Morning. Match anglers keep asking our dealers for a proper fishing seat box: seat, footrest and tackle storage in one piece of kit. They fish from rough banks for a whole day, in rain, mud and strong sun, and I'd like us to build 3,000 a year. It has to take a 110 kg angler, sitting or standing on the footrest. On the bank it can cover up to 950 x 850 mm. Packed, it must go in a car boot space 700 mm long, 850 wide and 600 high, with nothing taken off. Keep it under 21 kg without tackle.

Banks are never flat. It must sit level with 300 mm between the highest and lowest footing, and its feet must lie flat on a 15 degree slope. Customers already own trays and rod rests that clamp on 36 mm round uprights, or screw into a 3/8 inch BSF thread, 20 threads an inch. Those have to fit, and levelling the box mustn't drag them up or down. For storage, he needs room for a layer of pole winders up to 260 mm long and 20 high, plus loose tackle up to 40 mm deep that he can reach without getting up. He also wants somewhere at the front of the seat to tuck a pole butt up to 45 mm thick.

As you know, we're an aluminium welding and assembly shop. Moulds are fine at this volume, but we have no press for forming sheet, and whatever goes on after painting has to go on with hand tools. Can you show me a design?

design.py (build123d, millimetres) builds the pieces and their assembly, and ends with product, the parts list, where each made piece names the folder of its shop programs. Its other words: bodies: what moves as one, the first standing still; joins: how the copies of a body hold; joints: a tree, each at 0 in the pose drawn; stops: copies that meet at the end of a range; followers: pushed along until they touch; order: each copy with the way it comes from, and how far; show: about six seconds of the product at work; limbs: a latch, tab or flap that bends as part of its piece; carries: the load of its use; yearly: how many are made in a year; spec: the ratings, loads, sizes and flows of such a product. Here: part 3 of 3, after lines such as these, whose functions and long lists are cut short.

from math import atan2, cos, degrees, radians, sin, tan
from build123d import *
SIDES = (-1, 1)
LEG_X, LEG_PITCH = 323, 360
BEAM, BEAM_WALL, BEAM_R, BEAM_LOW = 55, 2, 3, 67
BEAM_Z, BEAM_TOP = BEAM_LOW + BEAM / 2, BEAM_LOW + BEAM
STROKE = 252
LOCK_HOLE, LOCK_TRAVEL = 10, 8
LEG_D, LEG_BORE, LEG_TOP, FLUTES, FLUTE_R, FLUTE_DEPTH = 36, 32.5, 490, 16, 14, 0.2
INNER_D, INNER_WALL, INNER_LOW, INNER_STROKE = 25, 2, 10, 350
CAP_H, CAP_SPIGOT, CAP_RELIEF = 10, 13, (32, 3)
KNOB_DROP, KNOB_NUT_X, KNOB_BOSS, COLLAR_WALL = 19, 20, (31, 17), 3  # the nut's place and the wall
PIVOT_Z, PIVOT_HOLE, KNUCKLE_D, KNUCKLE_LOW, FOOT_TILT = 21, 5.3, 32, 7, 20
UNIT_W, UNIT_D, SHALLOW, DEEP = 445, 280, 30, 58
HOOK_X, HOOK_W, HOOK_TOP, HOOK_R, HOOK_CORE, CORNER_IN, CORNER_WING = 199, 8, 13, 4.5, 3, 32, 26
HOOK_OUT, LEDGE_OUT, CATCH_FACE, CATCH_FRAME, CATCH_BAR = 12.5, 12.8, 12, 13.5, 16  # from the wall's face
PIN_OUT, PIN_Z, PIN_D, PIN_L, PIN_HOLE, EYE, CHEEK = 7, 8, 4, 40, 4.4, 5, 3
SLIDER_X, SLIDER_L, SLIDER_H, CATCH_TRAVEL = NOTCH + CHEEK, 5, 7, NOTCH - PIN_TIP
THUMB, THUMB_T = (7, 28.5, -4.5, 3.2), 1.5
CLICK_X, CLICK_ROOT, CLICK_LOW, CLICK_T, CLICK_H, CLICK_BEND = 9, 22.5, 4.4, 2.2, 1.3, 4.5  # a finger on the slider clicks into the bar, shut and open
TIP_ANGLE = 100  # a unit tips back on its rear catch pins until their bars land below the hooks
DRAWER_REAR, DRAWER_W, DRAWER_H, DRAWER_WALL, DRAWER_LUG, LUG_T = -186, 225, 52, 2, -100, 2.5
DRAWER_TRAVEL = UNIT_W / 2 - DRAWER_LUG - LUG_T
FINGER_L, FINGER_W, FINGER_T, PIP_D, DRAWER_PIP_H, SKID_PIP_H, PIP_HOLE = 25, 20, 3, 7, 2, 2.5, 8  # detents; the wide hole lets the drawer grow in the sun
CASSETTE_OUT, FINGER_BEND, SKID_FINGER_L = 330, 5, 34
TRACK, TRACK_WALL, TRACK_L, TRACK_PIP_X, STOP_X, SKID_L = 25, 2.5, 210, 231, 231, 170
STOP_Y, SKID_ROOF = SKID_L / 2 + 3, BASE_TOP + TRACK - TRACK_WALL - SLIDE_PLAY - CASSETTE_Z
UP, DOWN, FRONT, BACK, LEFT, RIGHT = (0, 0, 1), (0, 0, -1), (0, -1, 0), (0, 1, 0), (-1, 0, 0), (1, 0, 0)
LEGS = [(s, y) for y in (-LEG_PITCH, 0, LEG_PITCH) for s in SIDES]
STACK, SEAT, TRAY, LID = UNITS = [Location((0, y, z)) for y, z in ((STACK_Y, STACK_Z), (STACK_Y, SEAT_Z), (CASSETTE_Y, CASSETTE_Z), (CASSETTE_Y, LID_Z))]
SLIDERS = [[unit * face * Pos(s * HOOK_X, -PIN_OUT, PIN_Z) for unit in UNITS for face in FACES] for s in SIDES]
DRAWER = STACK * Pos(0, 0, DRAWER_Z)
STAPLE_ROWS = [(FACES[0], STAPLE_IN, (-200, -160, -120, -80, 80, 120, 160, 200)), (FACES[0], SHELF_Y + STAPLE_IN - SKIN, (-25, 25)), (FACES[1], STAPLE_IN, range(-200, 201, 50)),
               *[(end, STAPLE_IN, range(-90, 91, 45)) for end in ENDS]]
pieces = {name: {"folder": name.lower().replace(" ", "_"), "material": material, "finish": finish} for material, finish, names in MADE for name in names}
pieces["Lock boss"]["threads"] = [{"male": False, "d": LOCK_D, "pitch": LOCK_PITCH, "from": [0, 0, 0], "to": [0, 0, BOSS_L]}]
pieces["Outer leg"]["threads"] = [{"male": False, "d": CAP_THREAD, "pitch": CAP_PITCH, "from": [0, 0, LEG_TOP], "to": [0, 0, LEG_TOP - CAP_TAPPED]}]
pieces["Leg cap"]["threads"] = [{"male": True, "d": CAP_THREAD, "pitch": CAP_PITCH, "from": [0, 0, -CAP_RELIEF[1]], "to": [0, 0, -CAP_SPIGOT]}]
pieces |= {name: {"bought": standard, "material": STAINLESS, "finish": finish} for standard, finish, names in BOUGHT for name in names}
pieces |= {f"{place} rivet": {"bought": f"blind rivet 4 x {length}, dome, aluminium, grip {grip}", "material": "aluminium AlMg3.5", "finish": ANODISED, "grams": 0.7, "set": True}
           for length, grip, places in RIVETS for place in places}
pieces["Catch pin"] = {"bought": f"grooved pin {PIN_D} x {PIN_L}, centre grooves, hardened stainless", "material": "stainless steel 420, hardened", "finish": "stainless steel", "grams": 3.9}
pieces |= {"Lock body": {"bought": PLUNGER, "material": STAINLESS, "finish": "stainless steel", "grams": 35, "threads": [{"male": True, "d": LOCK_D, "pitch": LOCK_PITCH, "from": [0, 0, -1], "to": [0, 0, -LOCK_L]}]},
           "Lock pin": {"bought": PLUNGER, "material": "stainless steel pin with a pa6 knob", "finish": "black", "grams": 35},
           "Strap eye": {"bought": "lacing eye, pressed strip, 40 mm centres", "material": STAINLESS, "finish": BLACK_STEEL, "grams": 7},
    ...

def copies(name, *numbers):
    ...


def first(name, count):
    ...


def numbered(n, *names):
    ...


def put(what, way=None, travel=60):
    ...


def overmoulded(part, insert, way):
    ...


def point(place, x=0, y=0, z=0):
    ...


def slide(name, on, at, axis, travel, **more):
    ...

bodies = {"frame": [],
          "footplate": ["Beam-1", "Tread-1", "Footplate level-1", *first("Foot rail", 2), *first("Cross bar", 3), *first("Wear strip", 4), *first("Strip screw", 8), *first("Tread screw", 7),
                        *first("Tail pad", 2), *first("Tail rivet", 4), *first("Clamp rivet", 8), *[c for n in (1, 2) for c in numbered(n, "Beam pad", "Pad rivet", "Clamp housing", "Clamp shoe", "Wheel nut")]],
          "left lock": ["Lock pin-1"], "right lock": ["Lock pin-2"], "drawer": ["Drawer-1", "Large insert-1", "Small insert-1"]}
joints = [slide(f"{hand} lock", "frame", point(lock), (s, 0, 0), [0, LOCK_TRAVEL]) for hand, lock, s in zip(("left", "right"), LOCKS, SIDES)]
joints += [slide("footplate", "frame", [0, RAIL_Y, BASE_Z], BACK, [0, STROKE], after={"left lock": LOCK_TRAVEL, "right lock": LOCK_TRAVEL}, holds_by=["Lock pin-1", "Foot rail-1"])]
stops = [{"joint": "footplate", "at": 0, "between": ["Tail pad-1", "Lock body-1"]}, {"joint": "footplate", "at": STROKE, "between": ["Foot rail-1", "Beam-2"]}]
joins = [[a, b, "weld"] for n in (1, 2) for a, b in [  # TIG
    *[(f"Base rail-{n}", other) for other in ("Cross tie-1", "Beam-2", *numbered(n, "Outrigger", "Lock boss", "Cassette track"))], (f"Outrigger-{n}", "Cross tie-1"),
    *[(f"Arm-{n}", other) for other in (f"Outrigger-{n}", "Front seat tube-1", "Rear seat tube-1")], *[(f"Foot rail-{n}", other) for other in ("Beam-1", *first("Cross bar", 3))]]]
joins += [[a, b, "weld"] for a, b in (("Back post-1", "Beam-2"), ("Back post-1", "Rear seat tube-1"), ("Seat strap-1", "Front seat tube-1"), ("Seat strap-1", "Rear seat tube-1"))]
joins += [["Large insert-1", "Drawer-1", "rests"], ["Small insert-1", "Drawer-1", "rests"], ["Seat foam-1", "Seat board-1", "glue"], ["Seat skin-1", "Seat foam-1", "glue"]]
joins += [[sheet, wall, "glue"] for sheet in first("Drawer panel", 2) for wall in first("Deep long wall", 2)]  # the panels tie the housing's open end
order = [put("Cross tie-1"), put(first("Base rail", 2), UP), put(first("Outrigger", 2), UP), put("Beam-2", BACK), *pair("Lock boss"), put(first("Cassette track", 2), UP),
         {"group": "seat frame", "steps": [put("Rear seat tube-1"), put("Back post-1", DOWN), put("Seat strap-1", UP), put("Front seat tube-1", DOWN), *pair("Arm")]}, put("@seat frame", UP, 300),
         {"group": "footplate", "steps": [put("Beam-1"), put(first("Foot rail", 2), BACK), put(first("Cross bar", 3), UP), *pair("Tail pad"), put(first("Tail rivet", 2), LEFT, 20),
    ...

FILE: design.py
# The nuts are pressed home only to hold them for assembly: in use their pockets key them and the studs keep them seated
for n, (s, y) in enumerate(LEGS, 1):
    housing, shoe, wheel_nut, wheel_stud, wheel, outer, cap, insert, collar, collar_shoe, knob_nut, knob_stud, knob, inner, plug, knuckle, foot, bolt, pivot_nut = numbered(
        n, "Clamp housing", "Clamp shoe", "Wheel nut", "Wheel stud", "Handwheel", "Outer leg", "Leg cap", "Cap insert", "Collar", "Collar shoe", "Knob nut", "Knob stud", "Small knob",
        "Inner leg", "Guide plug", "Knuckle", "Mud foot", "Pivot bolt", "Pivot nut")
    carrier, x, out = "footplate" if y < 0 else "frame", s * LEG_X, (s, 0, 0)
    bodies |= {f"wheel {n}": [wheel, wheel_stud], f"leg {n}": [outer, cap, insert, collar, collar_shoe, knob_nut], f"knob {n}": [knob, knob_stud], f"inner leg {n}": [inner, plug, knuckle], f"foot {n}": [foot, bolt, pivot_nut]}
    joints += [{"name": f"wheel {n}", "type": "screw", "on": carrier, "moves": f"wheel {n}", "at": [x, y, BEAM_Z], "axis": FRONT, "pitch": 1.25, "range": [0, 13 * 360], "comes_out": True},
               slide(f"leg {n}", carrier, [x, y, BEAM_Z], DOWN, [0, LEG_TOP + CAP_H - BEAM_LOW], comes_out=True, lifted=True, after={f"wheel {n}": 360}, holds_by=[shoe, outer]),
               {"name": f"knob {n}", "type": "screw", "on": f"leg {n}", "moves": f"knob {n}", "at": [x, y, BEAM_LOW - KNOB_DROP], "axis": out, "pitch": 1, "range": [0, 12 * 360], "comes_out": True},
               slide(f"inner leg {n}", f"leg {n}", [x, y, BEAM_LOW], DOWN, [0, INNER_STROKE], lifted=True, after={f"knob {n}": 360}, holds_by=[collar_shoe, inner]),
               {"name": f"foot {n}", "type": "hinge", "on": f"inner leg {n}", "moves": f"foot {n}", "at": [x, y, PIVOT_Z], "axis": BACK, "range": [-FOOT_TILT, FOOT_TILT], "lifted": True, "holds_by": "load"}]  # the ground sets the foot
    stops += [{"joint": f"leg {n}", "at": 0, "between": [collar, {-LEG_PITCH: "Beam-1", 0: f"Outrigger-{n - 2}", LEG_PITCH: "Beam-2"}[y]]},
              {"joint": f"inner leg {n}", "at": 0, "between": [knuckle, collar]}, {"joint": f"inner leg {n}", "at": INNER_STROKE, "between": [plug, collar]}]
    joins += [[wheel, wheel_stud, "overmould"], [knob, knob_stud, "overmould"], [cap, insert, "overmould"], [wheel_nut, housing, "press"], [knob_nut, collar, "press"],
              [collar, outer, "glue"], [plug, inner, "glue"]]
    order += [{"group": f"clamp {n}", "steps": [put(housing), put(wheel_nut, BACK, 80), put(shoe, UP)]}, put(f"@clamp {n}", out, 90),
              {"group": f"leg {n}", "steps": [put(collar), put(knob_nut, DOWN), put(outer, UP), {"put": [collar_shoe], "path": [[-s * INNER_D / 2, 0, 0], [0, 0, -60]]},
                                              {"group": f"inner leg {n}", "steps": [put(inner), put(plug, UP)]}, put(f"@inner leg {n}", UP, 500), *overmoulded(cap, insert, UP), *overmoulded(knob, knob_stud, out),
                                              put(knuckle, DOWN), put(foot, DOWN), put(pivot_nut, BACK), put(bolt, FRONT)]},
              put(f"@leg {n}", DOWN, 460), *overmoulded(wheel, wheel_stud, FRONT)]
order += [put(first("Clamp rivet", 16), BACK, 20), put(first("Strap eye", 4), BACK, 20), put(first("Eye rivet", 8), BACK, 20)]

# Each unit: its walls (front, rear, left, right), corners (front left, front right, rear left, rear right), screws and what it encloses.
UNIT_PARTS = {
    "stack": (first("Deep long wall", 2), ["Deep end wall-1"], ["Left deep corner-1", "Right deep corner-1", "Right deep corner-2", "Left deep corner-2"], range(13, 21), first("Drawer panel", 2)),
    "seat": (["Seat front wall-1", "Long wall-5"], copies("End wall", 5, 6), ["Left top corner-3", "Right top corner-3", "Right top corner-4", "Left top corner-4"], range(9, 13), []),
    "cassette": (copies("Long wall", 1, 2), copies("End wall", 1, 2), ["Left tray corner-1", "Right tray corner-1", "Right tray corner-2", "Left tray corner-2"], range(1, 5), ["Tray floor-1"]),
    "lid": (copies("Long wall", 3, 4), copies("End wall", 3, 4), ["Left top corner-1", "Right top corner-1", "Right top corner-2", "Left top corner-2"], range(5, 9), ["Lid panel-1"])}
STAPLES = first("Staple", sum(len(row) for _, _, row in STAPLE_ROWS))
FITTINGS = {"seat": [{"group": "cushion", "steps": [put("Seat board-1"), put("Seat foam-1", UP), put("Seat skin-1", UP, 90), put(STAPLES, DOWN, 20)]}, put("@cushion", UP),
                     *[{"put": [f"Seat clip-{n}"], "path": [[20 * v for v in way], [0, 0, -40]]} for n, way in enumerate((BACK, BACK, FRONT, FRONT, RIGHT, LEFT), 1)], put(first("Clip screw", 6), DOWN),
                     {"group": "socket", "steps": [put("Pole socket-1"), put("Seat level-1", BACK, 20)]}, put("@socket", FRONT, 100),
                     put(first("Socket nut", 4), BACK, 20), put(first("Socket screw", 4), FRONT, 20), put("Lug screw-1", DOWN)],
            "lid": [put("Lid handle-1", UP), put(first("Handle mount", 2), UP, 20), put(first("Handle screw", 2), DOWN, 20)]}
CARRIED = {"stack": [], "cassette": first("Cassette runner", 2), "lid": ["Lid handle-1", *first("Handle mount", 2), *first("Handle screw", 2)],
           "seat": [*numbered(1, "Seat board", "Seat foam", "Seat skin", "Pole socket", "Seat level", "Lug screw"), *STAPLES, *first("Seat clip", 6), *first("Clip screw", 6),
                    *first("Socket screw", 4), *first("Socket nut", 4)]}
BEFORE_PANELS = {"stack": [{"group": "drawer", "steps": [put("Drawer-1"), put(["Large insert-1", "Small insert-1"], UP)]}, put("@drawer", BACK, 300)]}
limbs, followers, opened = [], [], {}

for u, (unit, (longs, ends, blocks, screws, panels)) in enumerate(UNIT_PARTS.items()):
    screws = copies("Corner screw", *screws)
    bodies[unit], opened[unit] = [*longs, *ends, *blocks, *screws, *panels, *CARRIED[unit]], {}
    steps = [put(longs[0]), *BEFORE_PANELS.get(unit, []), *[put(panels, BACK, 300)] * bool(panels), put(longs[1], BACK), *[put(end, way) for end, way in zip(ends, (LEFT, RIGHT))]]
    for k, (block, (face, hand)) in enumerate(zip(blocks, ((0, 0), (0, 1), (1, 1), (1, 0)))):
        outward, inboard, n, s = (FRONT, BACK)[face], (RIGHT, LEFT)[k % 2], 2 * u + face, -SIDES[hand]
        slider, pin, catch, place = f"{block.split()[0]} catch slider-{n + 1}", f"Catch pin-{2 * n + hand + 1}", f"{unit} catch {k + 1}", SLIDERS[hand][n]
        bodies[catch] = [slider, pin]
        joins += [[pin, slider, "press"]]
        joints += [slide(catch, unit, point(place), inboard, [0, CATCH_TRAVEL], holds_by=[slider, block])]
        x0, x1 = sorted((s * (THUMB[0] - 1), s * CLICK_ROOT))
        limbs += [{"name": f"{catch} click", "of": slider, "box": [[x0, -CATCH_FACE, CLICK_LOW - 0.5], [x1, 0, CLICK_LOW + CLICK_T + 2]],
                   "at": point(place, s * CLICK_ROOT, PIN_OUT - CATCH_FACE, CLICK_LOW + CLICK_T / 2), "axis": (0, -inboard[0], 0), "range": [0, CLICK_BEND]}]
        followers += [{"joint": f"{catch} click", "between": [f"{catch} click", block], "toward": -1}]
        opened[unit] |= {copy: [CATCH_TRAVEL * v for v in inboard] for copy in (slider, pin)}
        steps += [{"group": catch, "steps": [put(block), put(slider, outward, 20), put(pin, inboard, 50)]}, put(f"@{catch}", outward, 30)]
    half = len(screws) // 2
    order += [{"group": unit, "steps": [*steps, put(screws[:half], LEFT, 30), put(screws[half:], RIGHT, 30), *FITTINGS.get(unit, [])]}]
order += [{"group": "seat stack", "steps": [put("@seat"), put("@stack", DOWN) | {"aside": opened["seat"]}, put(first("Stack mount", 4), DOWN) | {"aside": opened["stack"]}]},
          put("@seat stack", UP, 160), put(first("Mount rivet", 4), BACK, 20), put(copies("Mount rivet", 5, 6, 7, 8), FRONT, 20),
          {"group": "lidded tray", "steps": [put("@lid"), put("@cassette", DOWN) | {"aside": opened["lid"]}, put(first("Cassette runner", 2), DOWN) | {"aside": opened["cassette"]}]},
          {"put": ["@lidded tray"], "path": [[0, -CASSETTE_OUT, 0], [0, 0, 450]]}]

joints += [slide("cassette", "frame", point(TRAY), FRONT, [0, CASSETTE_OUT], comes_out=True, holds_by=["Cassette runner-1", "Cassette track-1"]),
           slide("drawer", "stack", point(DRAWER), RIGHT, [0, DRAWER_TRAVEL], holds_by=["Drawer-1", "Drawer panel-2"])]
joints += [{"name": unit, "type": "hinge", "on": on, "moves": unit, "at": point(place, 0, UNIT_D / 2 + PIN_OUT, PIN_Z), "axis": LEFT, "range": [0, TIP_ANGLE], "holds_by": "hand",
            "after": {f"{unit} catch 1": CATCH_TRAVEL, f"{unit} catch 2": CATCH_TRAVEL} | more}
           for unit, on, place, more in (("stack", "frame", STACK, {}), ("seat", "stack", SEAT, {}), ("lid", "cassette", LID, {"cassette": CASSETTE_OUT}))]
stops += [{"joint": "drawer", "at": DRAWER_TRAVEL, "between": ["Drawer-1", "Right deep corner-1"]}, {"joint": "cassette", "at": 0, "between": ["Cassette runner-1", "Stop rivet-1"]}]
stops += [{"joint": unit, "at": TIP_ANGLE, "between": [UNIT_PARTS[unit][2][2], hook]} for unit, hook in (("stack", "Stack mount-4"), ("seat", "Right deep corner-2"), ("lid", "Right tray corner-2"))]
followers += [{"joint": name, "between": [name, other], "toward": -1} for name, other in (("left detent", "Cassette track-1"), ("right detent", "Cassette track-2"), ("drawer detent", "Drawer panel-2"))]
PIP_X = TRACK_PIP_X - HOOK_X
limbs += [{"name": f"{hand} detent", "of": f"Cassette runner-{n}", "box": [[PIP_X - 5.5, 6 - SKID_FINGER_L, SKID_ROOF - FINGER_T - 1], [PIP_X + 5.5, 6, SKID_ROOF + SKID_PIP_H + 1]],
          "at": point(TRAY, s * TRACK_PIP_X, s * (6 - SKID_FINGER_L), SKID_ROOF - FINGER_T / 2), "axis": (-s, 0, 0), "range": [0, FINGER_BEND]} for n, hand, s in zip((1, 2), ("left", "right"), SIDES)]
limbs += [{"name": "drawer detent", "of": "Drawer-1", "box": [[DRAWER_REAR - FINGER_L - 1, -FINGER_W, DRAWER_H - FINGER_T - 1], [DRAWER_REAR - 0.5, FINGER_W, DRAWER_H + DRAWER_PIP_H + 1]],
           "at": point(DRAWER, DRAWER_REAR - 0.5, 0, DRAWER_H - FINGER_T / 2), "axis": FRONT, "range": [0, FINGER_BEND]}]


def move(seconds, *groups):
    return {"move": {name: value for names, value in groups for name in names}, "seconds": seconds}


KNOBS, INNERS = ([f"{name} {n}" for n in range(1, len(LEGS) + 1)] for name in ("knob", "inner leg"))
LOCK_PINS, SEAT_CATCHES = ["left lock", "right lock"], ["seat catch 1", "seat catch 2"]
show = [move(0.3, (KNOBS, 360)), move(0.9, (INNERS, 200)), move(0.3, (KNOBS, 0), (LOCK_PINS, LOCK_TRAVEL)),
        move(0.8, (["footplate"], STROKE)), move(0.8, (["footplate"], 0)), move(0.3, (LOCK_PINS, 0), (SEAT_CATCHES, CATCH_TRAVEL)),
        move(1.4, (["drawer"], 280), (["cassette"], 150), (["seat"], 80)), move(1.1, (["drawer", "cassette", "seat"], 0)), move(0.2, (SEAT_CATCHES, 0))]

product = {"name": "Match fishing seat box", "yearly": 3000, "pieces": pieces, "bodies": bodies, "joins": joins, "joints": joints, "stops": stops, "limbs": limbs, "followers": followers, "order": order,
           "carries": [{"on": ["Seat skin-1"], "newtons": 1200}, {"on": ["Tread-1"], "newtons": 1200}],
           "show": show, "spec": {"size": [751, 830, None], "grams": 18500, "use": "outdoor, wet", "mates": [["Cap insert-1", "3/8-20"]]}}  # 3/8 inch BSF, named by size and pitch
